We keep losing hybrid inverter jobs because the customer has to buy the changeover gear elsewhere. I want our own automatic transfer switch cabinet. It stands on the floor beside a 75 kVA inverter and feeds it from the grid or from a diesel generator. It must never join the two, not even if the electronics fail or somebody works it by hand, and if its controls go dead it must let go of both. The inverter bridges the gap, so a break of some seconds is fine. An electrician must be able to cut off either source or the inverter by hand.

Both sources are three phases and neutral, 190 to 240 V between phases, 50 or 60 Hz. The neutral is shared and must never be broken. Fault level is 10 kA, and the lines are overhead in lightning country. Each source and the inverter has one multicore 95 mm² cable, about 40 mm across, coming up from a floor trench, with M8 lugs. The generator starts on a dry contact and has a 12 or 24 V battery; the inverter talks RS485 or CAN. Rooms are indoor, -20 to +50 °C, IP20. The cabinet stands with its back to a wall in a bay 700 mm wide, 1700 high and 600 deep, counting everything that sticks out, on M12 floor anchors. The door should open at least 100°, and then no finger may reach anything live. Two men have to get it in, so 100 kg at most.

We'll build 500 a year, and I want the works cost under $2,600. We're an ordinary switchgear shop: we cut, fold, weld, paint, machine and wire. Moulders, foundries, extruders, stampers, platers, winders, spring makers and circuit board houses are within a day's drive.

The designer's answer:

## What the brief turns into

- Continuous current, worst at low voltage: 75,000 / (√3 × 190) = 228 A.
- Fault: 10 kA, with a first peak of about 1.7 × 10 = 17 kA.
- With controls dead, both sources must open by stored energy.
- The back is against a wall, so every joint must be reached from the front.

## Two sources, one way through

| Choice | Taken | Alternative, and why it loses |
|---|---|---|
| Switching | Two contactors opened by springs | A motor-driven changeover switch stays on its source when the controls die |
| Contactors | Our own | A bought pair would work. The cost aim favours our own, with moulds shared by 1,000 contactors a year. The bought pair is the fallback |
| Coils | 24 V DC, current regulated | The pull of a mains coil follows voltage squared, (240/190)² = 1.6 to 1, and it brings mains to the interlock switches |
| Breakers | Three side by side, 2 × 160 + 105 = 425 mm on a 510 mm plate | Stacked, each with 300 mm of cable room: 3 × (161 + 300) + 240 for a contactor + 100 for the plinth = 1723 mm, over the 1700 limit before any controls |
| Shell | 1.2 mm steel | 1.5 mm adds 3.8 m² × 0.3 mm × 7.85 = 9 kg and uses up most of the mass margin |

Power runs upward: cables at 410 mm above the floor, breakers at 600, contactors at 940, common bars at 1080 to 1200, controls at 1335. The output comes back down on the right to its own breaker. Neutral is one solid bar low on the back wall.

## Keeping grid and generator apart

Two rockers sit between the contactors, each under a wing of both moving carriers. A carrier travels 9 mm: 7 mm of contact gap, then 2 mm of wipe. With one carrier home, the other has about 1 mm of play, so 6 mm of gap remains. If both coils pull at once, the carriers block each other after 5 mm. Each coil's call also passes through a switch that is made only while the other contactor is open.

The coil takes 6.6 A × 470 turns = 3,100 ampere-turns to pull in. It then holds at 1.3 A, which is 1.3² × 2.8 Ω = 4.7 W. I estimate 37 N of pull when open, against about 19 N from the two return springs.

## Breaking 228 A and surviving 17 kA

Each pole breaks at two places. The fixed contacts are hairpins, so the current's own field drives the arcs into steel splitter plates. At 17 kA a bridge is pushed off with an estimated 281 N. Its spring gives 77 N, and a steel yoke and anchor around the bridge an estimated 235 N more, 312 N together.

Bars are 20 × 5 mm copper: 228 / 100 = 2.3 A/mm² away from the holes. The upright ones lie at 45 mm pitch with 25 mm of air between them. At the breakers the pitch is 35 mm, so barriers stand between the phases.

The longest output bar spans 529 mm. At 17 kA the side force is about 1.1 N/mm. Unsupported, that gives 1.1 × 529² / 8 / 333 mm³ = about 115 MPa. A cleat cuts the longest span to 330 mm and the stress to 45 MPa.

## A sealed door that opens wide

The body's front edge folds in two steps. The outer step hides the hinges; the inner one is the seal face. The gasket is squeezed from 8 to 5.5 mm. At about 0.05 N/mm over 3.8 m it pushes with 190 N, so the handle works a middle cam and two rods that hold the corners on the handle's side as well. A slotted stay stops the door at 120°, a little under 3° before it would meet the hinge leaves.

Behind the door, two clear guards close the power parts down to the plate and the gland plate. Breaker toggles come through windows, and the vents are 8 mm wide.

## Materials and processes at 500 a year

| Pieces | Material | Process, and what it asks |
|---|---|---|
| Body, door, plinth and the brackets welded to them | steel DC01 | Laser, brake, weld, powder; straight folds, no press tools |
| Mounting plate, switch chassis | galvanised steel DX51D | Laser and brake; left unpainted, so parts earth through it |
| Hinge leaves, latch rods, rockers | mild steel S235 | Laser, then folded or drilled |
| Power bars | copper ETP, tinned | Sawn if straight, laser if jogged; inside bend radius 5 mm |
| Fixed contacts, bridges | copper ETP, silver plated | Bent or laser cut; sintered AgSnO2 tips brazed on |
| Contactor housing, arc cover, carrier | BMC | Pressed; 0.5 to 1° draft, 3° where core and cavity shut on each other |
| Bobbin | PBT-GF30 V0 | Injection moulded, two slides |
| Core, armature | electrical steel M400-50A | Stamped E stacks, welded, poles ground |
| Arc plates, 24,000 a year | steel DC01 | Blanked from strip; the number pays for a die |
| Chute cheeks | mica sheet | Laser |
| Guards | PC V0 | Routed, bent hot |

## What we buy

We buy the three 250 A, 36 kA breakers with electronic trips, two surge arresters, lamps, the lock, 24 V supplies, relays, terminals, current transformers, insulators, glands and fasteners. Each arrester sits beside its source's breaker, ahead of the contactors, to keep its leads short.

## Order of assembly

1. Weld and coat plinth, body and door; bolt the body on the plinth; fit gland plate, neutral bar and earth bar.
2. Build each contactor head, then both contactors and the interlock on one chassis.
3. Load and wire the mounting plate on the bench.
4. Lay the body on its back, lower the plate in on four eye bolts and bolt it.
5. Connect neutral, earth and signals; fit the guards.
6. Hang the door; fit the plinth covers.

## Check against the brief

| Target | Verdict |
|---|---|
| Never joins the sources | To be tested. By geometry, 6 mm of gap remains with one contactor closed. With both coils fed, 2 mm remains, and by estimate 1.2 mm if the carriers tilt. That gap's voltage withstand is to be tested |
| Lets go when controls die | Spring opened; to be tested. Still open: a coil relay latched by hand holds its contactor in with the board dead. The latch must go, unless the buyer allows it for hand transfer |
| Cut off by hand | Met: one breaker for each source and one for the inverter |
| 75 kVA at 190 to 240 V | Not shown yet. Bars carry 2.3 A/mm², and 228 / (11 × 5) = 4.1 at their 9 mm holes; their temperature in 65 °C air is to be worked out, then tested |
| Neutral never broken | Met: no switch in it |
| 10 kA fault | To be tested. Contact hold-down has only 312 N against 281 N, both partly estimates. If the tips lift, yoke and anchor must grow |
| Lightning | To be tested. The arresters are type 2, not rated for a direct stroke on the line; ask the buyer whether type 1 stands upstream, else ours must change to type 1 |
| Cables | Met: glands grip 34 to 45 mm; 307 mm from gland plate to M8 studs |
| Generator, RS485, CAN | Provided for; the firmware and the coil drivers' settings are still to be proved on the boards |
| -20 to +50 °C | To be tested. About 200 W over 2.4 m² of free wall at 5.5 W/m²K is 15 K of rise, so at +50 °C the breakers sit at 65 °C. Thermal ones lose about 0.5% per kelvin above 40 °C, so their 250 A would fall to 219 A, under the 228 A needed. We therefore order breakers with electronic trips and their maker's rating for at least 228 A at 65 °C, which cost more. The rise itself is to be tested, and the 24 V supplies, higher up, need a maker's rating for it too |
| IP20 | Met: with cables in the glands, the shut cabinet has no opening as wide as 12.5 mm |
| Bay 700 × 1700 × 600 | Met: 601 wide, 1500 high, 504 deep with handle and screw heads |
| M12 anchors | Met: four 14 mm holes, 540 × 350 |
| Door 100° | Met: 120°, or about 103° if the bay has side walls and the cabinet stands in its middle, as a lamp then meets the wall's edge. For 100° it needs 42 mm free on the hinge side |
| No finger on live parts | Vents 8 mm, edge gaps 5 mm at the plate and up to about 12 mm at the cabinet's floor; to be tested with the probe, itself 12 mm thick. If it touches, the terminal guard's sides must reach lower |
| 100 kg | Met: the pieces add up to about 88 kg with wiring, without field cables. The cabinet is rated at 88 kg, and the first one must be weighed |
| $2,600 | Not costed; parts and hours must be priced before release. Our own contactors, tool-free sheet metal and one pattern for all three common bars serve it |

One trade-off stays. Changing a breaker means taking off both guards, its barriers, six terminal screws, three cable pads and four fixing screws. That is the price of tight guarding and front-only access.

design.py (build123d, millimetres) builds the pieces and their assembly, and ends with product, the parts list, where each made piece names the folder of its shop programs. Its other words: bodies: what moves as one, the first standing still; joins: how the copies of a body hold; joints: a tree, each at 0 in the pose drawn; stops: copies that meet at the end of a range; loops: pins that close a linkage; followers: pushed along until they touch; springs: their two ends; order: each copy with the way it comes from, and how far; show: about six seconds of the product at work; stands: false if it is held, hung or bolted down; mounted: what a wall, door or bench holds; yearly: how many are made in a year; spec: the ratings, loads, sizes and flows of such a product; drives: what moves each axis; tools: tool points with their payload; harnesses: wires and cables with their ends, holds and runs, cut to length. Part 1 of 6:

FILE: design.py
"""Automatic transfer switch cabinet, 75 kVA: three breakers, two interlocked contactors, an unswitched neutral."""

import itertools
import math
from collections import namedtuple

from build123d import *


# ---- Cabinet
VOLTS, AMPS, CONTROL_VOLTS = 240, 228, 24
WIDTH, DEPTH, HEIGHT = 600, 450, 1500
PLINTH_H = 100
FRONT_Y, REAR_Y = -DEPTH / 2, DEPTH / 2
BODY_H = HEIGHT - PLINTH_H
BODY_Z = PLINTH_H + BODY_H / 2
CORNER_GAP = 0.2  # between flanges that meet at a corner

# ---- Door
DOOR_T, DOOR_RETURN = 1.2, 20
DOOR_GAP, DOOR_SILL = 3, 2  # to the body, to the plinth
DOOR_H = BODY_H - DOOR_SILL
DOOR_Z = HEIGHT - DOOR_H / 2
LAMP_PITCH, LAMP_Z = 240, 1340
LAMP_HOLE = 22.3  # IEC 60947-5-1
LAMP_D, LAMP_HEAD, LAMP_FRONT, LAMP_COLLAR, LAMP_DEPTH, LAMP_NUT_H = 22, 29, 14, 6, 42, 5
LAMP_BORE, LAMP_WELL, LAMP_THREAD, LENS_SPIGOT, LAMP_FIT = 18, 15, 27, 6, 0.04
LAMP_BAY, LAMP_BAY_W, LAMP_POLES, LAMP_CLAMP, LAMP_SCREW, LAMP_SCREW_L = 9, 13.6, 12, 6.5, 3.5, 6
LAMP_CAP_T, LAMP_CAP_GRIP, LAMP_CAP_SLOT, LAMP_CAP_ROOM = 1.2, 5, 5, 1  # the cap over its terminals
LOCK_X = 72 - WIDTH / 2
LOCK_HOLE, LOCK_HOLE_FLATS = 22.5, 20.2  # the usual quarter-turn cut-out
LOCK_D, LOCK_FLATS, LOCK_LENGTH, LOCK_NUT_AF, LOCK_NUT_H = 22, 20, 24, 27, 5
ROSE_D, ROSE_H, SPINDLE_D, SQUARE, LOCK_TURN = 32, 16, 12, 8, 90
STOP_R, STOP_H, STOP_ARC, SPINDLE_TAP = 12, 5, 30, 10  # the lug that ends the turn; the depth of the cam's screw hole
LEVER_OUT, LEVER_NECK_D, LEVER_NECK_L = 50, 22, 24
LEVER_ROWS = [(14, 14, 9), (11, 20, 13), (-22, 20, 13), (-102, 5, 7), (-105, 3, 5)]  # height over the spindle, width, thickness
CAM_REACH, CAM_W, CAM_T, CAM_LAND, CAM_RAMP = 60, 22, 4, 8, (22, 30, 3)  # the ramp works through a third of the turn
CRANK_R, CRANK_AT = 30, 140  # the cam's pin for the upper rod, latched
ROD_L, ROD_W, ROD_T, ROD_LEAD, ROD_PLAY = 662, 14, 4, (15, 15), 0.6  # eye to bend; length and angle of the tip
GUIDE_AT, GUIDE_W, GUIDE_FOOT, GUIDE_H, KEEPER = 632, 30, 24, 38, (30, 20)
STIFFENER_XS, STIFFENER_L, STIFFENER_HAT = (-175, 225), 1240, (26, 14, 13)  # beside the lock and the hinges; crown, height, foot
GASKET_W, GASKET_T, GASKET_WALL, GASKET_SHUT, GASKET_IN = 12, 8, 1.5, 5.5, 29  # soft sponge: squeezed by 31 % with 0.05 N a mm
HINGE_Z, HINGE_PITCH, HINGE_PIN_D, HINGE_PLAY, DOOR_SWING = 770, 505, 5, 0.2, 120  # concealed hinges, the lowest near the stay
KNUCKLE_W, KNUCKLE_H, KNUCKLE_GAP, LEAF_H, LEAF_T, LEAF_CURL = 12, 20, 1.5, 100, 2.5, 280
HINGE_PIN_L, HINGE_PIN_HEAD, HINGE_PIN_LEAD = 2 * KNUCKLE_H + LEAF_H + 3, (8, 2), 0.3
HINGE_IN = DOOR_T + KNUCKLE_W / 2
HINGE_X, HINGE_Y = WIDTH / 2 - HINGE_IN, FRONT_Y + HINGE_IN
STAY_X, STAY_Z, STAY_W, STAY_PLAY, LEAF_SPARE = 135, 150, 16, 0.3, 3  # the stay stops the door some degrees before it meets the hinge leaves
STAY_LUG = (200, 22, 12)  # angle on the door: length, welded leg, reach of the pivot
SILL_T, SILL_L, SILL_TOP, SILL_SLOPE, SILL_FOOT = 2, 320, 28, 40, 18  # box on the sill

# ---- Body
SHELL = 1.2
FRAME_Y = FRONT_Y + DOOR_RETURN + DOOR_GAP
SEAL_Y = FRONT_Y + DOOR_T + GASKET_SHUT
STAY_PIN, STAY_EYE = Vector(0, FRAME_Y + SHELL + SILL_TOP / 2, STAY_Z), Vector(STAY_X, FRONT_Y + DOOR_T + STAY_LUG[2], STAY_Z)
STEP_IN, SEAL_IN, REAR_FLANGE = 25.5, 42, 20  # from the outer face
BACK_Y = REAR_Y - 2 * SHELL  # inner face of the back wall
BACK_IN = 3
RATING_W, RATING_H, RATING_T, RATING_Y, RATING_Z = 90, 140, 0.5, -29, 199
RAIL_T, RAIL_L, RAIL_DEPTH, RAIL_FOOT, RAIL_FLANGE, RAIL_HOLE = 1.5, 500, 60, 20, 28, 16
RAIL_ZS, RAIL_BOLT_XS = (424, 790, 1437), (182, 80, 182)  # a bolt to either side on each
SADDLE_T, SADDLE_L, SADDLE_HAT = 2, 30, (32, 16, 16)
GLAND_W, GLAND_D, GLAND_T, GLAND_LAP, GLAND_Y = 480, 135, 2, 20, 130
Gland = namedtuple("Gland", "thread flats collar height neck cable nut_flats nut_h")
GLANDS, GLAND_PLAY, GLAND_RING = {63: Gland(15, 68, 12, 50, 60, 45, 75, 10), 20: Gland(8, 25, 6.5, 27, 20, 13, 26, 6)}, 0.3, 1  # EN 62444
NECK_END, DOME_BORE, SEAL_END = 0.6, 0.66, 0.9  # as parts of a gland's height
GLAND_SCREWS = [(k * (GLAND_W - GLAND_LAP) / 2, s * (GLAND_D - GLAND_LAP) / 2) for k in (-1, 0, 1) for s in (-1, 1)]

# ---- Plinth
PLINTH_T, PLINTH_FLANGE, PLINTH_TAB, ANGLE_LEG = 2, 50, 30, 30
COVER_T, COVER_SCREW_IN, COVER_SCREW_PITCH = 1.2, 12, 65
PLINTH_L = DEPTH - 2 * COVER_T
ANCHOR_D, ANCHOR_IN, ANCHOR_PITCH, FLOOR_BOLT_PITCH = 14, 30, 350, 280  # for M12 floor anchors

# ---- Mounting plate: heights are above the floor, levels in front of the plate, all
PLATE_W, PLATE_T, PLATE_FLANGE, PLATE_LOW, PLATE_HIGH = 510, 2, 20, 410, 1450
PLATE_Y, PLATE_Z = BACK_Y - RAIL_DEPTH - PLATE_T, (PLATE_LOW + PLATE_HIGH) / 2
BAY = 160
GRID_X, GEN_X, OUTPUT_X = BAYS = (-BAY, 0, BAY)
LIFTING_NUTS = [(s * x, z) for x, z in ((238, 560), (140, 1228)) for s in (-1, 1)]  # M6, for eye bolts to DIN 580
ENTRIES = {63: [(x, 0) for x in BAYS], 20: [(230, -22), (230, 22)]}  # power in the gland plate; signals in the floor, under their terminals
POLES = (-1, 0, 1)
PHASE_PITCH = 45

# ---- Breakers
BREAKER_Z, BREAKER_W, BREAKER_H, BREAKER_D, BREAKER_PITCH = 600, 105, 161, 86, 35
BREAKER_SCREWS = [(i * BREAKER_PITCH / 2, j * 55) for i in (-1, 1) for j in (-1, 1)]
BREAKER_SEAT, BREAKER_TERMINAL, BREAKER_POCKET, POCKET_W, BREAKER_PAD, BREAKER_PAD_T = 65, 71, 61, 24.5, (23, 18), 8
ESCUTCHEON, BREAKER_SEAM, TRIP_BUTTON, TRIP_DIAL = (48, 58, 6), 58, (-38, -20), (38, -20)
Toggle = namedtuple("Toggle", "level length width thick hub swing")
TOGGLE = Toggle(66, 44, 17, 10, 20, 30)
BARRIER_T, BARRIER_OUT, BARRIER_IN, BARRIER_W, BARRIER_TONGUE, BARRIER_GRIP = 2, 50, 12, 80, 50, 1

# ---- Contactors: x across the poles, y along the current, z from the chassis, all
SWITCH_X, SWITCH_Z = (GRID_X + GEN_X) / 2, 940
CHASSIS_T, CHASSIS_L, CHASSIS_HAT = 2, 350, (166, 14, 24)
CHASSIS_WINDOW = (260, 130, 10)  # in the mounting plate, for air behind the magnets
DROPPER_WINDOW, DROPPER_WINDOW_Z = (110, 250, 10), 1040  # likewise, behind the sleeved droppers
CHASSIS_BOLTS = [(k * 150, s * 97) for k in (-1, 0, 1) for s in (-1, 1)]
DRAFT, GUIDE_DRAFT, WALL, INSIDE_R = 1, 0.5, 4, 1.5
SHUT_DRAFT = 3  # where core and cavity shut on each other
CONTACT_GAP, WIPE = 7, 2
STROKE = CONTACT_GAP + WIPE
CORE_W, CORE_STACK, CORE_LEG, ARMATURE_LEG = 84, 32, 27.5, 14.5
RESIDUAL_GAP = 0.4  # the core's centre leg is so much shorter, so that the magnet lets go
TONGUE, YOKE = CORE_W / 3, CORE_W / 6
CUSHION_W, CUSHION_T, CORE_Z = 8, 3, 2.5  # a rubber strip under each ear of the core, free and squeezed with 500 N
EAR_L, EAR_H, STRAP_X, STRAP_T, STRAP_PITCH = 12, 5.5, 48.5, 4, 44
STRAP_SCREWS = [(i * STRAP_X, j * STRAP_PITCH / 2) for i in (-1, 1) for j in (-1, 1)]
POLE_Z = CORE_Z + YOKE + CORE_LEG
BOBBIN_Z, BOBBIN_H, BOBBIN_W, BOBBIN_WALL = 17, 39.5, 55, 1.5  # it stands 0.5 clear of the core's yoke
BOBBIN_PLAY = (1.2, 2)  # a side, across and along the stack: the armature's leg runs clear with all play of clevis and guides taken up
BOBBIN_BORE = (TONGUE + 2 * BOBBIN_PLAY[0], CORE_STACK + 2 * BOBBIN_PLAY[1])
BOBBIN_NECK = (TONGUE + 0.7, CORE_STACK + 0.7)  # in its lower flange, which locates the core
BOBBIN_BASE, BOBBIN_TOP, BOBBIN_FLANGE, BOBBIN_FOOT, BOBBIN_FOOT_D, BOBBIN_R = 88, 62, 2.5, 3, 9, 1
BOBBIN_SCREWS = [(i * 18, j * 38) for i in (-1, 1) for j in (-1, 1)]
TUBE = [size + 2 * BOBBIN_WALL for size in BOBBIN_BORE]
COIL_BUILD, COIL_TURNS, COIL_WIRE, COIL_OHMS = 10, 470, 0.8, 2.8  # so low that 24 V drive the full current through a warm coil
WRAP_T, WRAP_CUFF = 0.5, 9  # two layers of aramid paper; their cuffs keep the winding over 9 from the core along any surface
COIL_H = BOBBIN_H - 2 * (BOBBIN_FLANGE + WRAP_T)
COIL_LEAD_XS, COIL_LEAD_Z, COIL_LEAD_SLOT = (3, 9), 12, 3
DRIVER_XS, DRIVER_FROM, DRIVER_TO, DRIVER_LEVEL = (-33, 62), 19, 58, 8  # the coil's driver board, in the foot of the housing
DRIVER_TONGUE, DRIVER_END, DRIVER_PLAY = 40, 78, 1.5  # its tongue carries the control plug out of the housing
DRIVER_NOTCH = (23, 11)  # at its lower right corner, for the core's strap
DRIVER_SCREWS = [(-28, 52), (58, 38), (12, 71)]
DRIVER_SOCKETS = {"J1": (-7, 71, ["ON", "GND", "INLET"]), "J2": (49, 50, ["COIL", "FEED"])}
ARMATURE_Z = POLE_Z + STROKE + ARMATURE_LEG + YOKE  # its back, open
ARMATURE_PIN_X, ARMATURE_PIN_IN, ARMATURE_PIN_L, SIDE_PIN_L = 20, 5.5, 45, 32
ARMATURE_PIN_Z = ARMATURE_Z - ARMATURE_PIN_IN
PIN_D, PIN_TIGHT = 5, 4.98  # plain dowels are pressed into steel only
KNURL_D, KNURL_FROM, KNURL_L = 5.08, 2, 8  # behind a plain pilot, the side pin's knurl bites into the moulding
ARMATURE_FLOAT, CLEVIS_HOLE = 1.5, 5.5  # its back stands clear of the beam, and its pins are loose in the clevis
CLEVIS_HOLE_Z = ARMATURE_PIN_Z + (CLEVIS_HOLE - PIN_D) / 2  # the buffers keep the pins on the side that takes the pull
BUFFER_D, BUFFER_T, BUFFER_SET, BUFFER_SEAT = 10, 3, 2.5, 12  # a rubber disc behind each pin, free and squeezed with 110 N; its pocket
BEAM_L, BEAM_W, BEAM_T, BEAM_END = 129, 44, 6, (16, 12)
CEILING_Z = ARMATURE_Z + ARMATURE_FLOAT + BEAM_T  # the carrier rests here when open
DECK_Z = CEILING_Z + 8
HOUSING_W, HOUSING_H, HOUSING_R = 140, 124, 7  # at the deck
LUG_T, LUG_SCREWS = 7, [(i * 62, j * 71) for i in (-1, 1) for j in (-1, 1)]  # beside the outer bars, in reach from the front
FOOT_LUG, INSERT_BOSS, CONTACT_RIB, AIR_NOTCH = (16, 22), (13, 15), (5, 41, 4), (12, 10)
TOWER, HORN, WING = (32, 14), (4.5, 6, 14), (26, 17, 41)  # on the carrier; a wing's width, root and tip
CLEVIS, CLEVIS_GAP = (16, 5), CORE_STACK + 1  # room for a lamination more
GUIDE_RIB, GUIDE_SPAN, GUIDE_PLAY, SEAT_PLAY = (12, 25), 124, 0.25, 0.3
SIDE_PIN_Y, SIDE_PIN_END, SIDE_PIN_Z, SIDE_SLOT = 15, BAY / 2 + 6.5, CEILING_Z - BEAM_END[1] / 2, 7
RETURN_Y, RETURN_D, RETURN_WIRE, RETURN_FREE, RETURN_COILS, SPIGOT = 25, 11, 1, 34, 8, (7.5, 4)  # 10 N open, 21 N closed
RETURN_L = CEILING_Z - BEAM_T - BOBBIN_Z - BOBBIN_H
INSERT_D, INSERT_L, INSERT_HOLE = 6.4, 10, 12  # at the mouth; insert and hole taper alike
BAR_W, BAR_T, BAR_END = 20, 5, 12  # 228 A at 2.3 A/mm2
CONTACT_IN, CONTACT_SCREW_Y, TERMINAL_Y = 15, 52, 80
HAIRPIN_H, RUNNER_Y = 4 * BAR_T, 46.5  # a fixed contact turns back under its tip, and runs on past the splitters' throat
TIP, TIP_Y, TIP_BACK = (18, 12, 2), 31, 0.3  # the back is of fine silver, which the filler wets
BRIDGE_W, BRIDGE_HOLE, BRIDGE_NOSE, BRIDGE_R = 22, 7.4, (10, 3), 2  # a nose beyond each tip: width at its end, length
BRIDGE_Z = DECK_Z + HAIRPIN_H + 2 * TIP[2] + CONTACT_GAP
HORN_X = (BRIDGE_W + HORN[0]) / 2 + GUIDE_PLAY
IRON_W, IRON_L, IRON_T, IRON_H, IRON_LEG, IRON_NOTCH = 32, 28, 5, 10, 4.7, 6.4  # at 17 kA the irons add 235 N or more to the spring, against 281 N
PRESS_D, PRESS_WIRE, PRESS_FREE, PRESS_L, PRESS_COILS = 11, 1.4, 17.5, 13.4, 3.5  # contact spring: 52 N at touch, 77 N closed
PRESS_SEAT = BAR_T - IRON_LEG + IRON_H
STEM_D, STEM_BORE, STEM_L = 7, 5.2, PRESS_SEAT + PRESS_L  # the bush that a bridge slides on
CHUTE_W, CHUTE_Y, CHEEK_L, CHEEK_T, CHEEK_SUNK = 34, 29, 30, 1.5, 2
ARC_T, ARC_L, ARC_TAB, ARC_Y, ARC_FIRST, ARC_PITCH, ARC_COUNT = 1.5, 24, 10, 3, CHEEK_SUNK + HAIRPIN_H + 2.5, 3.5, 4  # three lie between fixed contact and open bridge
ARC_HEAD, ARC_PLAY = (11, 1), 0.2  # each tab is spread over its cheek
ARC_MOUTH, ARC_THROAT, ARC_TAIL = (BRIDGE_W + 4, 7), (3, 12.5), (28, 19)  # the splitter's notch, and its back between the cover's bosses: width, reach
CHAMBER_H, NOSE_W, NOSE_H, NOSE_RISE, FLAG_OUT = 51, 134, 28, 10, 3
FLAG_PLAY = 2  # in its window, so that it guides nothing
CHEEK_H = CHEEK_SUNK + CHAMBER_H - 0.1
CHAMBER_R = 3
VENT_W, VENT_PITCH, VENT_H, FIN_Y = 3, 8, 45, 120  # the fins reach the bars' sleeves
CONTACT_SCREWS = [(k * PHASE_PITCH, s * CONTACT_SCREW_Y) for k in POLES for s in (-1, 1)]
ARC_COVER_SCREWS = [(i * PHASE_PITCH / 2, s * CONTACT_SCREW_Y) for i in (-1, 1) for s in (-1, 1)]

# ---- Interlocks
BRACKET_T = 2
ROCKER_HUB, ROCKER_NOSE, ROCKER_RISE, ROCKER_T, ROCKER_PLAY, ROCKER_SWING = 28, 14, 8, 3, 0.2, 3.5
ROCKER_FREE = 5  # both carriers together get so far; with one home, the other has 1 of play
ROCKER_Z = CEILING_Z - BEAM_END[1] - ROCKER_FREE - ROCKER_NOSE / 2 - ROCKER_RISE
BUSH_D, BUSH_PLAY, BUSH_BORE, BUSH_HEAD, BUSH_HEAD_T = 8, 0.08, 4.2, 12, 1.6
BUSH_L, ROD_BUSH_L = ROCKER_T + 2 * ROCKER_PLAY, ROD_T + 2 * ROCKER_PLAY
ROD_LEVEL = FRAME_Y + SHELL + CAM_T + ROD_BUSH_L / 2 - FRONT_Y - DOOR_T  # the middle of the latch rods, from the inside of the door
TRESTLE_T, TRESTLE_L, TRESTLE_H, TRESTLE_PITCH, TRESTLE_THREAD = 12, 70, 64, 50, 10
ROCKER_Y, ROCKER_SLOT = (TRESTLE_L + BUSH_L) / 2, (5, ROCKER_Z + ROCKER_HUB / 2 + 2)
MICRO_L, MICRO_H, MICRO_T, MICRO_HOLES = 27.8, 15.9, 10.3, [(-11.1, 5.15), (11.1, -5.15)]  # size V3
MICRO_COMMON, MICRO_NC, MICRO_NO, TAB_L = -9, 4.5, -1.5, 8  # its IEC 61210 tabs 4.8: one on the back, two on the end
Plunger = namedtuple("Plunger", "free travel length")  # its tip stands free so far from the middle of its switch
MICRO_PLUNGER, MICRO_PRESSED, SHORT_PLUNGER, LONG_PLUNGER = 6.3, 1.8, Plunger(10.75, 2.2, 6), Plunger(15.5, 7, 12)
POSITION_FROM = 2.5  # the position switch is met after this stroke and makes 1.5 later, 3 before the tips do: welded tips keep it made
MICRO_X, MICRO_Y, MICRO_Z = 77, SIDE_PIN_Y + MICRO_PLUNGER, SIDE_PIN_Z + PIN_D / 2 + SHORT_PLUNGER.free - MICRO_PRESSED
POSITION_Z = SIDE_PIN_Z - PIN_D / 2 - POSITION_FROM - LONG_PLUNGER.free
AUX_W, AUX_H, AUX_TOE, AUX_FOOT, AUX_LIP, AUX_SCREWS = 40, 106, 18, (-37, 29), 12, [(12, -31), (12, 23)]
SHIELD_T, SHIELD_XS, SHIELD_YS, SHIELD_HOLE = 1, (-17, 26), (-24, 8.4), 3.1  # on both sides of a switch: over 5.5 from its tabs to earth
MICRO_SET, NUT_PLATE_W, NUT_PLATE_T = 2.4, 8, 3  # each switch is set along the stroke in slots

# ---- Bars
LOW_LEVEL = 30  # underside of the bars on the breakers' terminals
HIGH_LEVEL = CHASSIS_HAT[1] + DECK_Z + BAR_T  # and on the contactors'
COMMON_LEVEL = LOW_LEVEL + BAR_T
SPREAD = PHASE_PITCH - BREAKER_PITCH
SPREAD_FROM, SPREAD_TO, BAR_NOSE = 24, 44, 9.5  # from the breaker's terminal screw
TERMINAL_LOW, TERMINAL_HIGH = BREAKER_Z - BREAKER_TERMINAL, BREAKER_Z + BREAKER_TERMINAL
CABLE_Z, PAD_POST_Z = 410, 448
LINK_RISE_Z, LINK_TAP_Z, SURGE_TAP_Z = 817, 838, 689
FUSE_CASE, FUSE_CAP, FUSE_FOOT, FUSE_OUTLET = (18, 30, 28), (14, 14), 16, 32  # a fused tap; its outlet lies so far from its screw
PALM_T, PALM_W, BARREL_D, BARREL_BORE, BARREL_H, BARREL_AT = 2, 12, 8.5, 5.5, 20, 11  # an angled lug for 16 mm2
COMMON_Z, COMMON_PITCH, RISER_STEP = 1140, 60, 28  # 60 mm busbar system
COMMON_POSTS = (-BAY / 2, BAY / 2)
SLEEVE_T, SLEEVE_GRIP, SLEEVE_FROM, SLEEVE_SHORT = 0.6, 0.02, 50, 16  # from the breaker's screw, and from any other
CLEAT_Z, CLEAT_L, CLEAT_W, CLEAT_H, CLEAT_CAP, CLEAT_NOTCH = 870, 124, 20, 36, 6, 21.6
CLEAT_BOLTS = [(-PHASE_PITCH / 2, 0), (PHASE_PITCH / 2, 0)]
NEUTRAL_Z, EARTH_Z, NEUTRAL_POST, TERMINAL_BAR_SHIFT = 370, 325, 40, 70  # shifted to either side, so that their studs lie between the cables
INSULATORS = {LOW_LEVEL: (24, 30, 12), COMMON_LEVEL: (24, 30, 12), NEUTRAL_POST: (32, 40, 14)}  # by height: ends, octagon, depth of the M8 inserts
TERMINAL_BAR_L, TERMINAL_BAR_STUDS, TERMINAL_BAR_POSTS, TERMINAL_BAR_TAPS = 2 * (BAY + BAR_END), BAYS, (-90, 90), (-138, 22, 130)
CT_W, CT_H, CT_T, CT_WINDOW, CT_OFFSET, CT_LUG = 60, 79, 30, (30.5, 10.5), 8, (16, 8, 8)
CT_ZS, CT_POLES, CT_TOP = (750, 782, 750), 20, (CT_WINDOW[1] + CT_H) / 2 + CT_OFFSET
RING_LUG_T = 0.8  # room under a screw head or nut for a ring terminal

# ---- Controls and guard
CONTROL_Z = 1335
DIN_W, DIN_H, DIN_TROUGH, DIN_T, DIN_SLOT, DIN_PITCH = 35, 7.5, 27, 1, (15, 5.3), 25  # EN 60715
DIN_FOOT, DIN_RECESS = 5.5, 35.2
DEVICE_RAIL_X, DEVICE_RAIL_L, DEVICE_RAIL_SCREWS = -95.5, 317, (-137.5, 12.5, 137.5)
ARRESTER_XS, ARRESTER_Z, ARRESTER_RAIL_L, ARRESTER_POLE = (GRID_X + BAY / 2, GEN_X + BAY / 2), 570, 50, 12  # one beside each source's breaker
SIGNAL_RAIL_L, SIGNAL_RAIL_SCREWS, SIGNAL_COUNT = 125, (-50, 50), 11
LEDGE_Z, LEDGE_L = 190, 130  # the bracket on the right wall that carries them
SOURCE_TAGS, PHASES, PHASE_COLOURS = ("GRID", "GEN"), ("L1", "L2", "L3"), ("black", "red", "blue")
MODULE = 17.8  # DIN 43880 pole pitch
MODULE_CASE, MODULE_MOUTH, SLIM_MOUTH, CLAMP_SCREW_L = (90, 44), 7.5, 3.5, 12
Device = namedtuple("Device", "width mouth steps clamps")  # steps of the case: height, depth; clamps: x, upper or lower side, step
MINIATURE_BREAKER = Device(3 * MODULE, MODULE_MOUTH, [MODULE_CASE, (45, 68)], {str(2 * k + 3 + (side > 0)): (k * MODULE, side, 0) for k in POLES for side in (-1, 1)})
SMALL_TOGGLE, TOGGLE_TIE = Toggle(61, 18, 9, 4, 10, 60), (48, 5.5)  # the bar that ties three poles: length, section
RELAY_TOGGLE = Toggle(68, 9, 3, 2, 5, 60)  # latches a coil relay shut, to transfer by hand
SHORTING_POLE, SHORTING_CASE, SHORTING_LEVER = 6.2, [(70, 30), (46, 48)], Toggle(44, 12, 8, 2.5, 6, 60)
JUMPER_Y, JUMPER_SPINE, JUMPER_PIN, JUMPER_GRIP = -16, (4, 3), (2, 14), 0.02  # the comb that earths them: place, section, pin
CARTRIDGE_SEAT, CARTRIDGE_GAP, CARTRIDGE_WINDOW = 24, 0.6, (10, 5, 12)  # a varistor cartridge; its flag's window: width, height, place
DEVICES = {
    "Control breaker": MINIATURE_BREAKER,
    "Start switch": Device(MODULE, SLIM_MOUTH, [(90, 29), (45, 68)], {"2": (5, 1, 0), "1": (0, 1, 0), "4": (-5, 1, 0)}),  # 1 lies on 2 for service, on 4 to run
    "Surge arrester": Device(4 * ARRESTER_POLE, MODULE_MOUTH, [MODULE_CASE, (45, 66)],
                             {"PE": (-ARRESTER_POLE / 2, -1, 0), "N": (ARRESTER_POLE, -1, 0), **{pole: ((1.5 - k) * ARRESTER_POLE, 1, 0) for k, pole in enumerate(PHASES)}}),
    "Junction terminal": Device(5.2, SLIM_MOUTH, [(65, 20), (48, 33), (33, 40)], {"1": (0, 1, 0), "2": (0, 1, 1), "3": (0, -1, 1), "4": (0, -1, 0)}),
    "Neutral terminal": Device(5.2, SLIM_MOUTH, [(82, 20), (65, 33), (48, 46)], {str(k + 1): (0, 1, k) if k < 3 else (0, -1, 5 - k) for k in range(6)}),
    "Control supply": Device(45, SLIM_MOUTH, [(99, 29), (82, 47), (64, 90)], {"V-": (-2.5, 1, 0), "V+": (2.5, 1, 0), "N": (-2.5, -1, 0), "L": (2.5, -1, 0),
                                                                              "V-2": (-5, 1, 1), "V+2": (0, 1, 1), "V+3": (5, 1, 1)}),
    "Coil relay": Device(6.2, SLIM_MOUTH, [(88, 21), (74, 34), (60, 47), (46, 72)], {"A2": (0, 1, 0), "A1": (0, 1, 1), "12": (0, -1, 0), "11": (0, -1, 1), "14": (0, -1, 2)}),
    "Signal terminal": Device(5.2, SLIM_MOUTH, [(48, 28), (33, 40)], {"1": (0, 1, 0), "2": (0, -1, 0)}),
    "Shorting terminal": Device(2 * SHORTING_POLE, SLIM_MOUTH, SHORTING_CASE,  # S from the transformer, M to the board
                                {f"{letter}{k}": (s * SHORTING_POLE / 2, side, 0) for letter, side in (("S", -1), ("M", 1)) for k, s in ((1, -1), (2, 1))}),
    "Earth terminal": Device(SHORTING_POLE, SLIM_MOUTH, SHORTING_CASE, {"1": (0, 1, 0), "2": (0, -1, 0)}),
    "End stop": Device(5, 0, [(45, 20), (24, 28)], {}),
}
DUCT_W, DUCT_H, DUCT_T, DUCT_BEAD, DUCT_SLOT, DUCT_PITCH, DUCT_SILL = 25, 60, 1.2, 0.6, 8, 20, 8
UPRIGHT_DUCT_X, LOWER_DUCT_Z, UPPER_DUCT_Z = 239, CONTROL_Z - 76, CONTROL_Z + 76
DUCTS = {  # x, z and turn of the middle; length; screws; the fingers that are broken out, by side and by place along the duct
    "Upright duct": ((UPRIGHT_DUCT_X, 1073, 90), 700, (-320, 0, 320), {1: (-320, -300, -60, 180, 320, 340)}),
    "Upper duct": ((-6, UPPER_DUCT_Z, 0), 460, (-200, 0, 200), {-1: (*range(-220, 80, DUCT_PITCH), 100, 120, 160, 180, 200, 220), 1: (140,)}),
    "Lower duct": ((14, LOWER_DUCT_Z, 0), 420, (-180, 0, 180), {1: (*range(-200, 60, DUCT_PITCH), 80, 100, 160)}),
}
BOARD_X, BOARD_W, BOARD_H, BOARD_R, BOARD_T, BOARD_LEVEL, BOARD_ROOM, BOARD_COVER_T = 144, 150, 100, 3, 1.6, 10, 30, 1.5
BOARD_SOCKETS = {  # the middle of the pins, and their nets
    "J1": (-38, -44, ["GRID_L1", "GRID_L2", "GRID_L3", "N"]),
    "J2": (27.8, -44, ["GEN_L1", "GEN_L2", "GEN_L3"]),
    "J3": (-43, 44, ["GEN_CLOSE", "VIN", "GRID_CLOSE", "VIN", "GEN_24V", "GND", "GRID_24V", "GND"]),
    "J4": (22, 44, [f"CT{k}_S{end}" for k in (3, 2, 1) for end in (1, 2)]),
    "J5": (69, 3, ["BATTERY_PLUS", "BATTERY_MINUS", "START", "STANDBY", "START_COM"]),
    "J6": (69, 27, ["RS485_A", "RS485_B", "GND", "CAN_L", "CAN_H", "GND"]),
    "J8": (47, 44, ["GEN_HOME", "VIN", "GRID_HOME", "VIN"]),
    "J9": (60.5, 44, ["STANDBY", "START_COM", "START_AUTO"]),
}
BOARD_CORNERS, BOARD_MIDDLES, BOARD_HOLE = [(i * 70, j * 45) for i in (-1, 1) for j in (-1, 1)], [(0, -45), (0, 45)], 3.2
PLUG_NOTCH, PLUG_NOTCH_Y = (15, 48), 16  # in the board's cover
SKIRT_GAP, COMB_GAP = 3, 0.5  # from its skirts to the board and the plate; the slotted lower one stands nearer, round the ferrules
SKIRT_SLOT = (4.5, 21)  # the width and top level of a voltage lead's slot
MAINS_SOCKETS, MAINS_PITCH = ("J1", "J2"), 7.5
GUARD_W, GUARD_T, GUARD_LOW, GUARD_STEP, GUARD_HIGH = 512, 2, 109, 675, 1243
GUARD_GAP, GUARD_HOLE = 5, 8  # the guards end so near the plate and what stands on it: IP2X with the door open
GUARD_KNEE, GUARD_FOOT_W, GUARD_LIP = 310, 416, 18  # the terminal guard narrows from this height down, to pass the signal terminals
GUARD_VENT, GUARD_VENT_PITCH, GUARD_VENTS, GUARD_VENT_IN = (60, 8), 16, 24, 60
SHORT_POST, LONG_POST, POST_AF, POST_THREAD = 88, 185, 12, 14
SHORT_POSTS, LONG_POSTS = ([(s * x, z) for x, z in pairs for s in (-1, 1)] for pairs in (((240, 465), (240, 650)), ((240, 695), (180, 1228))))

# ---- Ways of the wiring
MOUNT_W, MOUNT_T, MOUNT_H, MOUNT_BRIDGE, MOUNT_SLOT = 19, 1.6, 4.6, 9, (5, 1.6)  # adhesive base for a cable tie
UPPER_LANE_Z, LOWER_LANE_Z, NEUTRAL_LANE_Z, COIL_LANE_Z = UPPER_DUCT_Z + 4, LOWER_DUCT_Z - 3, UPPER_DUCT_Z - 5, UPPER_DUCT_Z - 4
NEUTRAL_LEVEL, SILL_LEVEL, RAIL_LEVEL, CT_LEVEL, LOOM_LEVEL = 7, 14, 27, 37, 47  # the layers in the ducts
TAP_LANE_X, TAP_LANE_Z, TAP_TIE_XS, TAP_TIE_ZS = -244.5, 822, (48, -62, -212), (875, 1000, 1110, 1215)
COIL_TIE_X, COIL_TIE_Z = 50, 64  # on the upper wall of each contactor
CT_LANE, CT_DROP_X, CT_TIE_Z, CT_TIE_XS = (715, 92), -73, 760, (-22, 80, 182)  # in front of the phase barriers, then behind the bars
STRIP_L, STRIP_H, STRIP_FOOT, STRIP_BAR, STRIP_SLOT = 220, 24, 12, 6, (8, 3)  # lacing strip
STRIP_TIES, STRIP_STUD, STRIP_CLIP = (85, 0, -85), (45, 13), (-100, 11)
P_CLIP_D, P_CLIP_W, P_CLIP_T, P_CLIP_BEND, P_CLIP_HOLE, P_CLIP_HX, P_CLIP_END = 9, 12, 0.8, 1.5, 5.3, 13, 19  # a clip at each end of the door's loop
P_CLIP_LINER, P_CLIP_RUN, P_CLIP_ARC, P_CLIP_WIDE, P_CLIP_LEGS = 1.5, 5.03, 283, 14.4, 1.8
WALL_STRIP_ZS, ROOF_STRIP, DOOR_STRIP_Z = (1145, 800, 455), (140, -15), 1280
TAP_BUNDLES, COIL_BUNDLE, CT_BUNDLE, NEUTRAL_BUNDLE, LAMP_BUNDLE, SIGNAL_BUNDLE = (4.5, 8.5, 12), 10, 13, 4, 9, 11.5  # across, at their ties
FORK_AFTER, SPADE_TURN, ARCH_LEVELS = 30, 24, (104, 94, 84)  # a fork from a tie or bend; a bend from a tab; the arresters' leads over the phase barriers
LUG_RISE, SMALL_LUG_RISE = 4, 2  # a wire's middle over the face under its lug
LAMP_LOOP, LOOP_SAG, LOOP_X, LOOP_Y, DOOR_CLIP_Z = 540, 110, 120, -140, 1235  # its free length across the hinge
NEUTRAL_TIE_X, NEUTRAL_TIE_ZS = 224, (490, 620)  # beside the output breaker
PLATE_BONDS = [*[(x - ARRESTER_POLE / 2, 455) for x in ARRESTER_XS], (-227, 428)]  # studs for the arresters' earth leads and for the bond to the earth bar
SUPPLY_AMPS, LAMP_AMPS, RELAY_AMPS, SENSE_AMPS, CT_AMPS, START_AMPS, BUS_AMPS = 0.15, 0.02, 0.01, 0.002, 5, 2, 0.05
COIL_AMPS, DRIVER_AMPS, CALL_AMPS, BOOST_AMPS = 1.3, 0.3, 0.02, 7  # holding: in a coil, into its driver, at the driver's ON input; a control supply's for 5 s

# ---- Hole patterns that two pieces share
RAIL_FIXINGS = [(s * x, z) for x, z in zip(RAIL_BOLT_XS, RAIL_ZS) for s in (-1, 1)]
BREAKER_PADS = [(k * BREAKER_PITCH, s * BREAKER_TERMINAL) for k in POLES for s in (-1, 1)]
BREAKER_FIXINGS = [(bay + x, BREAKER_Z + y) for bay in BAYS for x, y in BREAKER_SCREWS]
PAD_INSULATORS = [(bay + k * PHASE_PITCH, PAD_POST_Z) for bay in BAYS for k in POLES]
COMMON_INSULATORS = [(x + k * PHASE_PITCH, COMMON_Z + k * COMMON_PITCH) for k in POLES for x in COMMON_POSTS]
CHASSIS_FIXINGS = [(SWITCH_X + x, SWITCH_Z + y) for x, y in CHASSIS_BOLTS]
CLEAT_FIXINGS = [(OUTPUT_X + x, CLEAT_Z + y) for x, y in CLEAT_BOLTS]
DUCT_FIXINGS = [(x, z + u) if turn else (x + u, z) for (x, z, turn), _, screws, _ in DUCTS.values() for u in screws]
DEVICE_RAIL_FIXINGS = [(DEVICE_RAIL_X + x, CONTROL_Z) for x in DEVICE_RAIL_SCREWS]
ARRESTER_FIXINGS = [(x + s * DIN_PITCH / 2, ARRESTER_Z) for x in ARRESTER_XS for s in (-1, 1)]
HOUSING_FIXINGS = [(bay + x, y) for bay in (-BAY / 2, BAY / 2) for x, y in LUG_SCREWS]
BOBBIN_FIXINGS = [(bay + x, y) for bay in (-BAY / 2, BAY / 2) for x, y in BOBBIN_SCREWS]
STRAP_FIXINGS = [(bay + x, y) for bay in (-BAY / 2, BAY / 2) for x, y in STRAP_SCREWS]
DRIVER_FIXINGS = [(bay + x, y) for bay in (-BAY / 2, BAY / 2) for x, y in DRIVER_SCREWS]
TRESTLE_FIXINGS = [(0, s * TRESTLE_PITCH / 2) for s in (-1, 1)]
AUX_FIXINGS = [(s * (BAY / 2 + MICRO_X + x), s * (MICRO_Y + y)) for s in (-1, 1) for x, y in AUX_SCREWS]
RETURN_SEATS = [(0, -RETURN_Y), (0, RETURN_Y)]
BUFFER_SEATS = [(-ARMATURE_PIN_X, 0), (ARMATURE_PIN_X, 0)]

# ---- Standard parts by thread size
CLEAR = {3: 3.4, 4: 4.5, 5: 5.5, 6: 6.6, 8: 9}
PITCH = {3: 0.5, 4: 0.7, 5: 0.8, 6: 1, 8: 1.25, 20: 1.5, 22: 1.5, 60: 2, 63: 1.5}
PAN_HEAD = {3: (5.6, 2.4), 4: (8, 3.1), 5: (9.5, 3.7), 6: (12, 4.6)}  # ISO 7045
CAP_HEAD = {4: (7, 3), 5: (8.5, 4), 8: (13, 6)}  # ISO 4762: across, key
FLANGE_HEAD = {6: (10, 6.6, 14.2, 1.1), 8: (13, 8.1, 18, 1.2)}  # DIN 6921: flats, height, flange, its edge
WELD_HEAD, WELD_HOLE = {6: (14, 2.2), 8: (18, 3)}, {6: 6.2, 8: 8.2}  # DIN 34817
NUT = {6: (10, 5.2), 8: (13, 6.8)}  # ISO 4032
WASHER = {3: (3.2, 7, 0.5), 6: (6.4, 12, 1.6)}  # ISO 7089
CONICAL = {5: (5.3, 11, 1.2), 6: (6.4, 14, 1.5), 8: (8.4, 18, 2)}  # DIN 6796, pressed flat
CLINCH = {4: (5.4, 7.9, 2), 5: (6.4, 8.7, 2), 6: (8.7, 11, 4)}  # hole, body, height; clinched parts are drawn without their serrations
CLINCH_HEAD, BOND_STUD = (12.5, 1.8), (6, 20)  # the head of an M8 stud; an earth stud's thread and length
STANDOFF = {3: 4.2, 4: 7.1}

UP, DOWN = (Align.CENTER, Align.CENTER, Align.MIN), (Align.CENTER, Align.CENTER, Align.MAX)
CUT = Mode.SUBTRACT


# ================================================================ Features


def folded(points, t, coat=0):
    """Section of sheet t thick along a middle line, each bend with an inside radius of t; a coat adds to both its faces."""
    spots = [Vector(*p) for p in points]
    ways = [(b - a).normalized() for a, b in zip(spots, spots[1:])]
    lefts = [Vector(-w.Y, w.X) for w in ways]
    sides = across(t + 2 * coat)
    edges = [Edge.make_line(*[p + n * side for side in sides]) for p, n in ((spots[0], lefts[0]), (spots[-1], lefts[-1]))]
    for side in sides:
        last = spots[0] + lefts[0] * side
        for corner, a, b, na, nb in zip(spots[1:], ways, ways[1:], lefts, lefts[1:]):
            radius = math.copysign(1.5 * t, a.cross(b).Z)
            centre = corner + (na + nb) * (radius / (1 + a.dot(b)))
            arc = [centre + n * (side - radius) for n in (na, (na + nb).normalized(), nb)]
            edges += [Edge.make_line(last, arc[0]), Edge.make_three_point_arc(*arc)]
            last = arc[2]
        edges.append(Edge.make_line(last, spots[-1] + lefts[-1] * side))
    return Face(Wire(edges))


def hat(crown, height, foot, t):
    """Top-hat section that stands on its feet."""
    half = [(crown / 2 - t / 2, height - t / 2), (crown / 2 - t / 2, t / 2), (crown / 2 + foot, t / 2)]
    return folded([(-u, v) for u, v in half[::-1]] + half, t)


def channel(width, leg, t):
    """U section with its outer face on v = 0; a negative leg points down."""
    u, v = width / 2 - t / 2, math.copysign(t / 2, leg)
    return folded([(-u, leg), (-u, v), (u, v), (u, leg)], t)


def angle(toe, height, t):
    """L section: the upright's inner face is u = 0, the foot lies on v = 0."""
    return folded([(-t / 2, height), (-t / 2, t / 2), (toe, t / 2)], t)


def outline(points):
    return Face(Wire.make_polygon([Vector(*p) for p in points]))


def run(section, plane, length, mode=Mode.ADD):
    """Extrudes a section evenly to both sides of a plane."""
    extrude(plane.offset(-length / 2) * section, amount=length, dir=plane.z_dir, mode=mode)


def block(xs, ys, zs, mode=Mode.ADD):
    with Locations(tuple(sum(span) / 2 for span in (xs, ys, zs))):
        Box(*(abs(b - a) for a, b in (xs, ys, zs)), mode=mode)


def across(size):
    return -size / 2, size / 2


def holes(spots, d, start, end, plane=Plane.XY):
    with Locations(*[plane.location * Pos(u, v, (start + end) / 2) for u, v in spots]):
        Cylinder(d / 2, abs(end - start), mode=CUT)


def drafted(w, h, start, end, spots=((0, 0),), r=0, draft=DRAFT, mode=Mode.ADD):
    """Moulded pads or pockets, w x h at level start, that narrow toward level end."""
    with BuildSketch(Plane.XY.offset(start), mode=Mode.PRIVATE) as pads:
        with Locations(*spots):
            RectangleRounded(w, h, r) if r else Rectangle(w, h)
    for pad in pads.sketch.faces():
        extrude(pad if end > start else -pad, amount=abs(end - start), taper=draft, mode=mode)


def bosses(d, start, end, spots, mode=Mode.ADD, draft=DRAFT):
    """Round moulded bosses or cored holes that narrow toward level end."""
    length = abs(end - start)
    with Locations(*[Pos(u, v, start) * Rot(0 if end > start else 180, 0, 0) for u, v in spots]):
        Cone(d / 2, d / 2 - lean(length, draft), length, align=UP, mode=mode)


def lean(height, draft=DRAFT):
    return height * math.tan(math.radians(draft))


def hexagon(flats, start, end, mode=Mode.ADD):
    run(outline([polar(flats / math.sqrt(3), 60 * k) for k in range(6)]), Plane.XY.offset((start + end) / 2), abs(end - start), mode)


def polar(radius, degrees):
    return radius * math.cos(math.radians(degrees)), radius * math.sin(math.radians(degrees))


# ================================================================ Plinth


def make_plinth_channel():
    """Origin: the middle of the web's outer face; flanges and end tabs point to +x."""
    t, zone = PLINTH_T, 2 * PLINTH_T
    with BuildPart() as side:
        run(channel(PLINTH_H, PLINTH_FLANGE, t), Plane.ZX, PLINTH_L - 2 * zone)
        run(channel(PLINTH_L, PLINTH_TAB, t), Plane.YX, PLINTH_H - 2 * zone)
        for s in (-1, 1):  # the flanges run on over the tabs
            block((zone, PLINTH_FLANGE), across(PLINTH_L), (s * PLINTH_H / 2, s * (PLINTH_H / 2 - t)))
        holes([(ANCHOR_IN, y) for y in across(ANCHOR_PITCH)], ANCHOR_D, -PLINTH_H / 2, 0)
        holes([(ANCHOR_IN, y) for y in across(FLOOR_BOLT_PITCH)], CLEAR[8], 0, PLINTH_H / 2)
        holes([(COVER_SCREW_IN, z) for z in across(COVER_SCREW_PITCH)], CLINCH[5][0], *across(DEPTH), Plane.XZ)
    return side.part


def make_plinth_angle():
    """Origin: the outer edge; the legs point to +y and down"""
    with BuildPart() as tie:
        half = PLINTH_T / 2
        run(folded([(half, -ANGLE_LEG), (half, -half), (ANGLE_LEG, -half)], PLINTH_T), Plane.YZ, WIDTH - 2 * PLINTH_FLANGE)
    return tie.part


def make_plinth_cover():
    with BuildPart() as cover:
        with BuildSketch():
            RectangleRounded(WIDTH, PLINTH_H, 1)
            with GridLocations(WIDTH - 2 * COVER_SCREW_IN, COVER_SCREW_PITCH, 2, 2):
                Circle(CLEAR[5] / 2, mode=CUT)
        extrude(amount=COVER_T)
    return cover.part


# ================================================================ Body


def shell_panel(length):
    """A wall along z, outer face on x = 0: rear flange, front flange, step and seal face, mitred at both ends."""
    half, zone = SHELL / 2, 2 * SHELL
    line = [(REAR_FLANGE, REAR_Y - half), (half, REAR_Y - half), (half, FRAME_Y + half),
            (STEP_IN + half, FRAME_Y + half), (STEP_IN + half, SEAL_Y + half), (SEAL_IN, SEAL_Y + half)]
    mitre = [(0, zone), (zone, zone), (STEP_IN - SHELL, STEP_IN - SHELL), (STEP_IN - SHELL, STEP_IN + zone),
             (STEP_IN + zone, STEP_IN + zone), (SEAL_IN, SEAL_IN), (SEAL_IN, -1), (0, -1)]
    with BuildPart() as panel:
        run(folded(line, SHELL), Plane.XY, length)
        for s in (-1, 1):
            notch = outline([(u, s * (length / 2 - w - CORNER_GAP / 2)) for u, w in mitre])
            for y0, y1 in ((SEAL_Y, FRAME_Y + zone), (REAR_Y - zone, REAR_Y)):
                run(notch, Plane.XZ.offset(-(y0 + y1) / 2), y1 - y0, CUT)
    return panel.part


def make_side_wall():
    return shell_panel(BODY_H)

def make_roof():
    with BuildPart() as roof:
        add(shell_panel(WIDTH), rotation=(0, 90, 0))
        Box(WIDTH - 2 * SHELL, 2 * DEPTH, 4 * SEAL_IN, mode=Mode.INTERSECT)  # it lies between the side walls
    return roof.part


def make_floor():
    with BuildPart() as floor:
        add(make_roof(), rotation=(0, 180, 0))
        with BuildSketch():  # cable opening
            with Locations((0, GLAND_Y)):
                RectangleRounded(GLAND_W - 2 * GLAND_LAP, GLAND_D - 2 * GLAND_LAP, 2 * GLAND_LAP)
                with Locations(*GLAND_SCREWS):
                    Circle(CLINCH[5][0] / 2)
            with GridLocations(WIDTH - 2 * ANCHOR_IN, FLOOR_BOLT_PITCH, 2, 2):
                Circle(CLEAR[8] / 2)
        extrude(amount=SHELL, mode=CUT)
        holes(ENTRIES[20], 20 + GLAND_PLAY, 0, SHELL)
    return floor.part


def make_back_wall():
    """Spot welded inside the rear flanges"""
    with BuildPart() as back:
        with BuildSketch():
            RectangleRounded(WIDTH - 2 * BACK_IN, BODY_H - 2 * BACK_IN, 3)
        extrude(amount=SHELL)
    return back.part


def make_plate_rail():
    """Z rail on the back wall (z = 0); its bolts lie on y = 0"""
    half, web = RAIL_T / 2, RAIL_T / 2 - RAIL_HOLE
    with BuildPart() as rail:
        run(folded([(-RAIL_HOLE - RAIL_FOOT, half), (web, half), (web, RAIL_DEPTH - half), (RAIL_FLANGE - RAIL_HOLE, RAIL_DEPTH - half)], RAIL_T), Plane.YZ, RAIL_L)
        holes([(s * x, 0) for x in RAIL_BOLT_XS[:2] for s in (-1, 1)], WELD_HOLE[8], 0, RAIL_DEPTH)
    return rail.part


def make_bar_saddle():
    """Carries a weld bolt for the neutral or the earth bar"""
    with BuildPart() as saddle:
        run(hat(*SADDLE_HAT, SADDLE_T), Plane.XZ, SADDLE_L)
        holes([(0, 0)], WELD_HOLE[8], 0, SADDLE_HAT[1])
    return saddle.part


def make_terminal_bracket():
    """Carries the signal terminals"""
    with BuildPart() as bracket:
        run(hat(*SADDLE_HAT, SADDLE_T), Plane.YZ, LEDGE_L)
        holes([(x, 0) for x in SIGNAL_RAIL_SCREWS], CLINCH[4][0], 0, SADDLE_HAT[1])
    return bracket.part


def make_lacing_strip():
    """Along y, spot welded by its foot; looms are tied to its face x = 0, which also takes an earth stud and a clip"""
    with BuildPart() as strip:
        run(angle(STRIP_FOOT, STRIP_H, SHELL), Plane.XZ, STRIP_L)
        with BuildSketch(Plane.YZ):
            with Locations(*[(y, STRIP_H - STRIP_BAR - STRIP_SLOT[1] / 2) for y in STRIP_TIES]):
                SlotOverall(*STRIP_SLOT)
            with Locations(STRIP_STUD):
                Circle(WELD_HOLE[6] / 2)
            with Locations(STRIP_CLIP):
                Circle(CLINCH[5][0] / 2)
        extrude(amount=-SHELL, mode=CUT)
        fillet(strip.edges().filter_by(Axis.X).group_by(Axis.Z)[-1], STRIP_BAR)
    return strip.part


def make_gland_plate():
    """Of aluminium, which the cables' field does not heat"""
    with BuildPart() as plate:
        with BuildSketch():
            RectangleRounded(GLAND_W, GLAND_D, 4)
        extrude(amount=GLAND_T)
        holes(ENTRIES[63], 63 + GLAND_PLAY, 0, GLAND_T)
        holes(GLAND_SCREWS, CLEAR[5], 0, GLAND_T)
    return plate.part


def make_gland_body(m):
    """Origin: its shoulder; it points into the cabinet, where a spanner reaches its dome"""
    size = GLANDS[m]
    with BuildPart() as body:
        hexagon(size.flats, GLAND_RING, size.collar)
        Cylinder(size.flats / 2 - 0.5, GLAND_RING, align=UP)
        Cylinder(size.neck / 2, NECK_END * size.height, align=UP)
        add(shank(m, size.thread))
        Hole(size.cable / 2)
        holes([(0, 0)], (size.neck + size.cable) / 2, size.collar, size.height)
    return body.part


def make_gland_seal(m):
    """The dome nut squeezes it onto the cable."""
    size = GLANDS[m]
    with BuildPart() as seal:
        with Locations((0, 0, size.collar)):
            add(tube((size.neck + size.cable) / 2, size.cable, SEAL_END * size.height - size.collar))
    return seal.part


def make_gland_dome(m):
    size = GLANDS[m]
    with BuildPart() as dome:
        with Locations((0, 0, size.height)):
            Cylinder(0.48 * size.flats, size.height / 2, align=DOWN)
        fillet(dome.edges().group_by(Axis.Z)[-1], 0.13 * size.flats)
        hexagon(size.flats, size.collar + GLAND_RING, DOME_BORE * size.height)
        Hole(size.cable / 2 + 0.5)
        holes([(0, 0)], size.neck, 0, DOME_BORE * size.height)
        holes([(0, 0)], (size.neck + size.cable) / 2, 0, SEAL_END * size.height)
    return dome.part


def make_gland_locknut(m):
    with BuildPart() as nut:
        hexagon(GLANDS[m].nut_flats, 0, GLANDS[m].nut_h)
        Hole(m / 2)
    return nut.part


def make_rating_plate():
    with BuildPart() as plate:
        with BuildSketch():
            RectangleRounded(RATING_W, RATING_H, 3)
        extrude(amount=RATING_T)
    return plate.part


# ================================================================ Door


def make_door():
    """A pan with closed corners. Origin: the middle of its face, +z outward."""
    t, zone = DOOR_T, 2 * DOOR_T
    with BuildPart() as door:
        run(channel(WIDTH, -DOOR_RETURN, t), Plane.XZ, DOOR_H - 2 * zone)
        run(channel(DOOR_H, -DOOR_RETURN, t), Plane.YZ, WIDTH - 2 * zone)
        for s in (-1, 1):  # the upright returns cover the ends of the level ones
            block((s * WIDTH / 2, s * (WIDTH / 2 - t)), across(DOOR_H), (-zone, -DOOR_RETURN))
            block(across(WIDTH - 2 * (t + CORNER_GAP)), (s * DOOR_H / 2, s * (DOOR_H / 2 - t)), (-zone, -DOOR_RETURN))
        holes([(x, LAMP_Z - DOOR_Z) for x in across(LAMP_PITCH)], LAMP_HOLE, -t, 0)
        with BuildSketch():
            with Locations((LOCK_X, 0)):
                Circle(LOCK_HOLE / 2)
                Rectangle(LOCK_HOLE_FLATS, LOCK_HOLE_FLATS, mode=Mode.INTERSECT)
        extrude(amount=-t, mode=CUT)
    return door.part


def make_door_stiffener():
    with BuildPart() as stiffener:
        run(hat(*STIFFENER_HAT, SHELL), Plane.XZ, STIFFENER_L)
        holes([(0, DOOR_CLIP_Z - DOOR_Z)], CLINCH[5][0], 0, STIFFENER_HAT[1])
    return stiffener.part


def make_cross_stiffener():
    """Closes the door's frame: its ends are coped over the uprights' feet and welded to their sides"""
    crown, _, foot = STIFFENER_HAT
    half = (STIFFENER_XS[1] - STIFFENER_XS[0] - crown) / 2
    with BuildPart() as stiffener:
        run(hat(*STIFFENER_HAT, SHELL), Plane.YZ, 2 * half)
        for s in (-1, 1):
            block((s * half, s * (half - foot - CORNER_GAP)), across(crown + 2 * foot), (0, 2 * SHELL), CUT)
    return stiffener.part


def gasket_strip(length):
    """A hollow D section along y, mitred toward -x at both ends."""
    with BuildPart() as strip:
        with BuildSketch(Plane.XZ) as section:
            SlotOverall(2 * GASKET_T, GASKET_W, rotation=90)
            split(bisect_by=Plane.XZ, keep=Keep.BOTTOM)
            offset(section.sketch_local, -GASKET_WALL, mode=CUT)
        extrude(amount=length / 2, both=True)
        for s in (-1, 1):
            split(bisect_by=Plane((GASKET_W / 2, s * length / 2, 0), z_dir=(1, -s, 0)))
    return strip.part


def make_upright_gasket():
    return gasket_strip(BODY_H - 2 * GASKET_IN)


def make_cross_gasket():
    return gasket_strip(WIDTH - 2 * GASKET_IN)


def leaf_line():
    """Heading of the hinge leaf's arm, which clears the door's return when open, and the leaf's middle line."""
    bore, tip = (HINGE_PIN_D + HINGE_PLAY) / 2, (KNUCKLE_W / 2, DOOR_RETURN - HINGE_IN)
    heading = math.degrees(math.atan2(tip[1], tip[0]) - math.asin(bore / math.hypot(*tip))) + DOOR_SWING + LEAF_SPARE
    start, leg = polar(bore + LEAF_T / 2, heading + 90), HINGE_IN - STEP_IN + LEAF_T / 2
    return heading, [start, (leg, start[1] + (leg - start[0]) * math.tan(math.radians(heading))), (leg, FRAME_Y - HINGE_Y - 1.5)]


def make_hinge_leaf():
    """A hook with a curled eye, welded to the step of the frame. Origin: the pin's axis."""
    heading, line = leaf_line()
    with BuildPart() as leaf:
        run(folded(line, LEAF_T), Plane.XY, LEAF_H)
        with BuildSketch(Plane.XZ.rotated((0, 0, heading + 90))):
            with Locations(((HINGE_PIN_D + HINGE_PLAY + LEAF_T) / 2, 0)):
                Rectangle(LEAF_T, LEAF_H)
        revolve(axis=Axis.Z, revolution_arc=LEAF_CURL)
    return leaf.part


def make_hinge_knuckle():
    """Square bar, welded flat on the door beside the bend of its return. Origin: the pin's axis."""
    with BuildPart() as knuckle:
        with Locations((-DOOR_T, 0)):
            Box(KNUCKLE_W, KNUCKLE_W, KNUCKLE_H, align=UP)
        Hole((HINGE_PIN_D + HINGE_PLAY) / 2)
    return knuckle.part


def make_hinge_pin():
    with BuildPart() as pin:
        Cylinder(HINGE_PIN_D / 2, HINGE_PIN_L, align=DOWN)
        chamfer(pin.edges().group_by(Axis.Z)[0], HINGE_PIN_LEAD)
        Cylinder(HINGE_PIN_HEAD[0] / 2, HINGE_PIN_HEAD[1], align=UP)
    return pin.part


def make_stay_bracket():
    """Closes a box with the floor and its front flange. Origin: the stay's pivot, on top"""
    half, low, rear = SILL_T / 2, PLINTH_H + SHELL - STAY_Z, SILL_TOP / 2 + SILL_SLOPE
    line = [(half - SILL_TOP / 2, low + 3), (half - SILL_TOP / 2, -half), (SILL_TOP / 2, -half), (rear, low + half), (rear + SILL_FOOT, low + half)]
    with BuildPart() as bracket:
        run(folded(line, SILL_T), Plane.YZ, SILL_L)
        holes([(0, 0)], CLINCH[4][0], -SILL_T, 0)
    return bracket.part
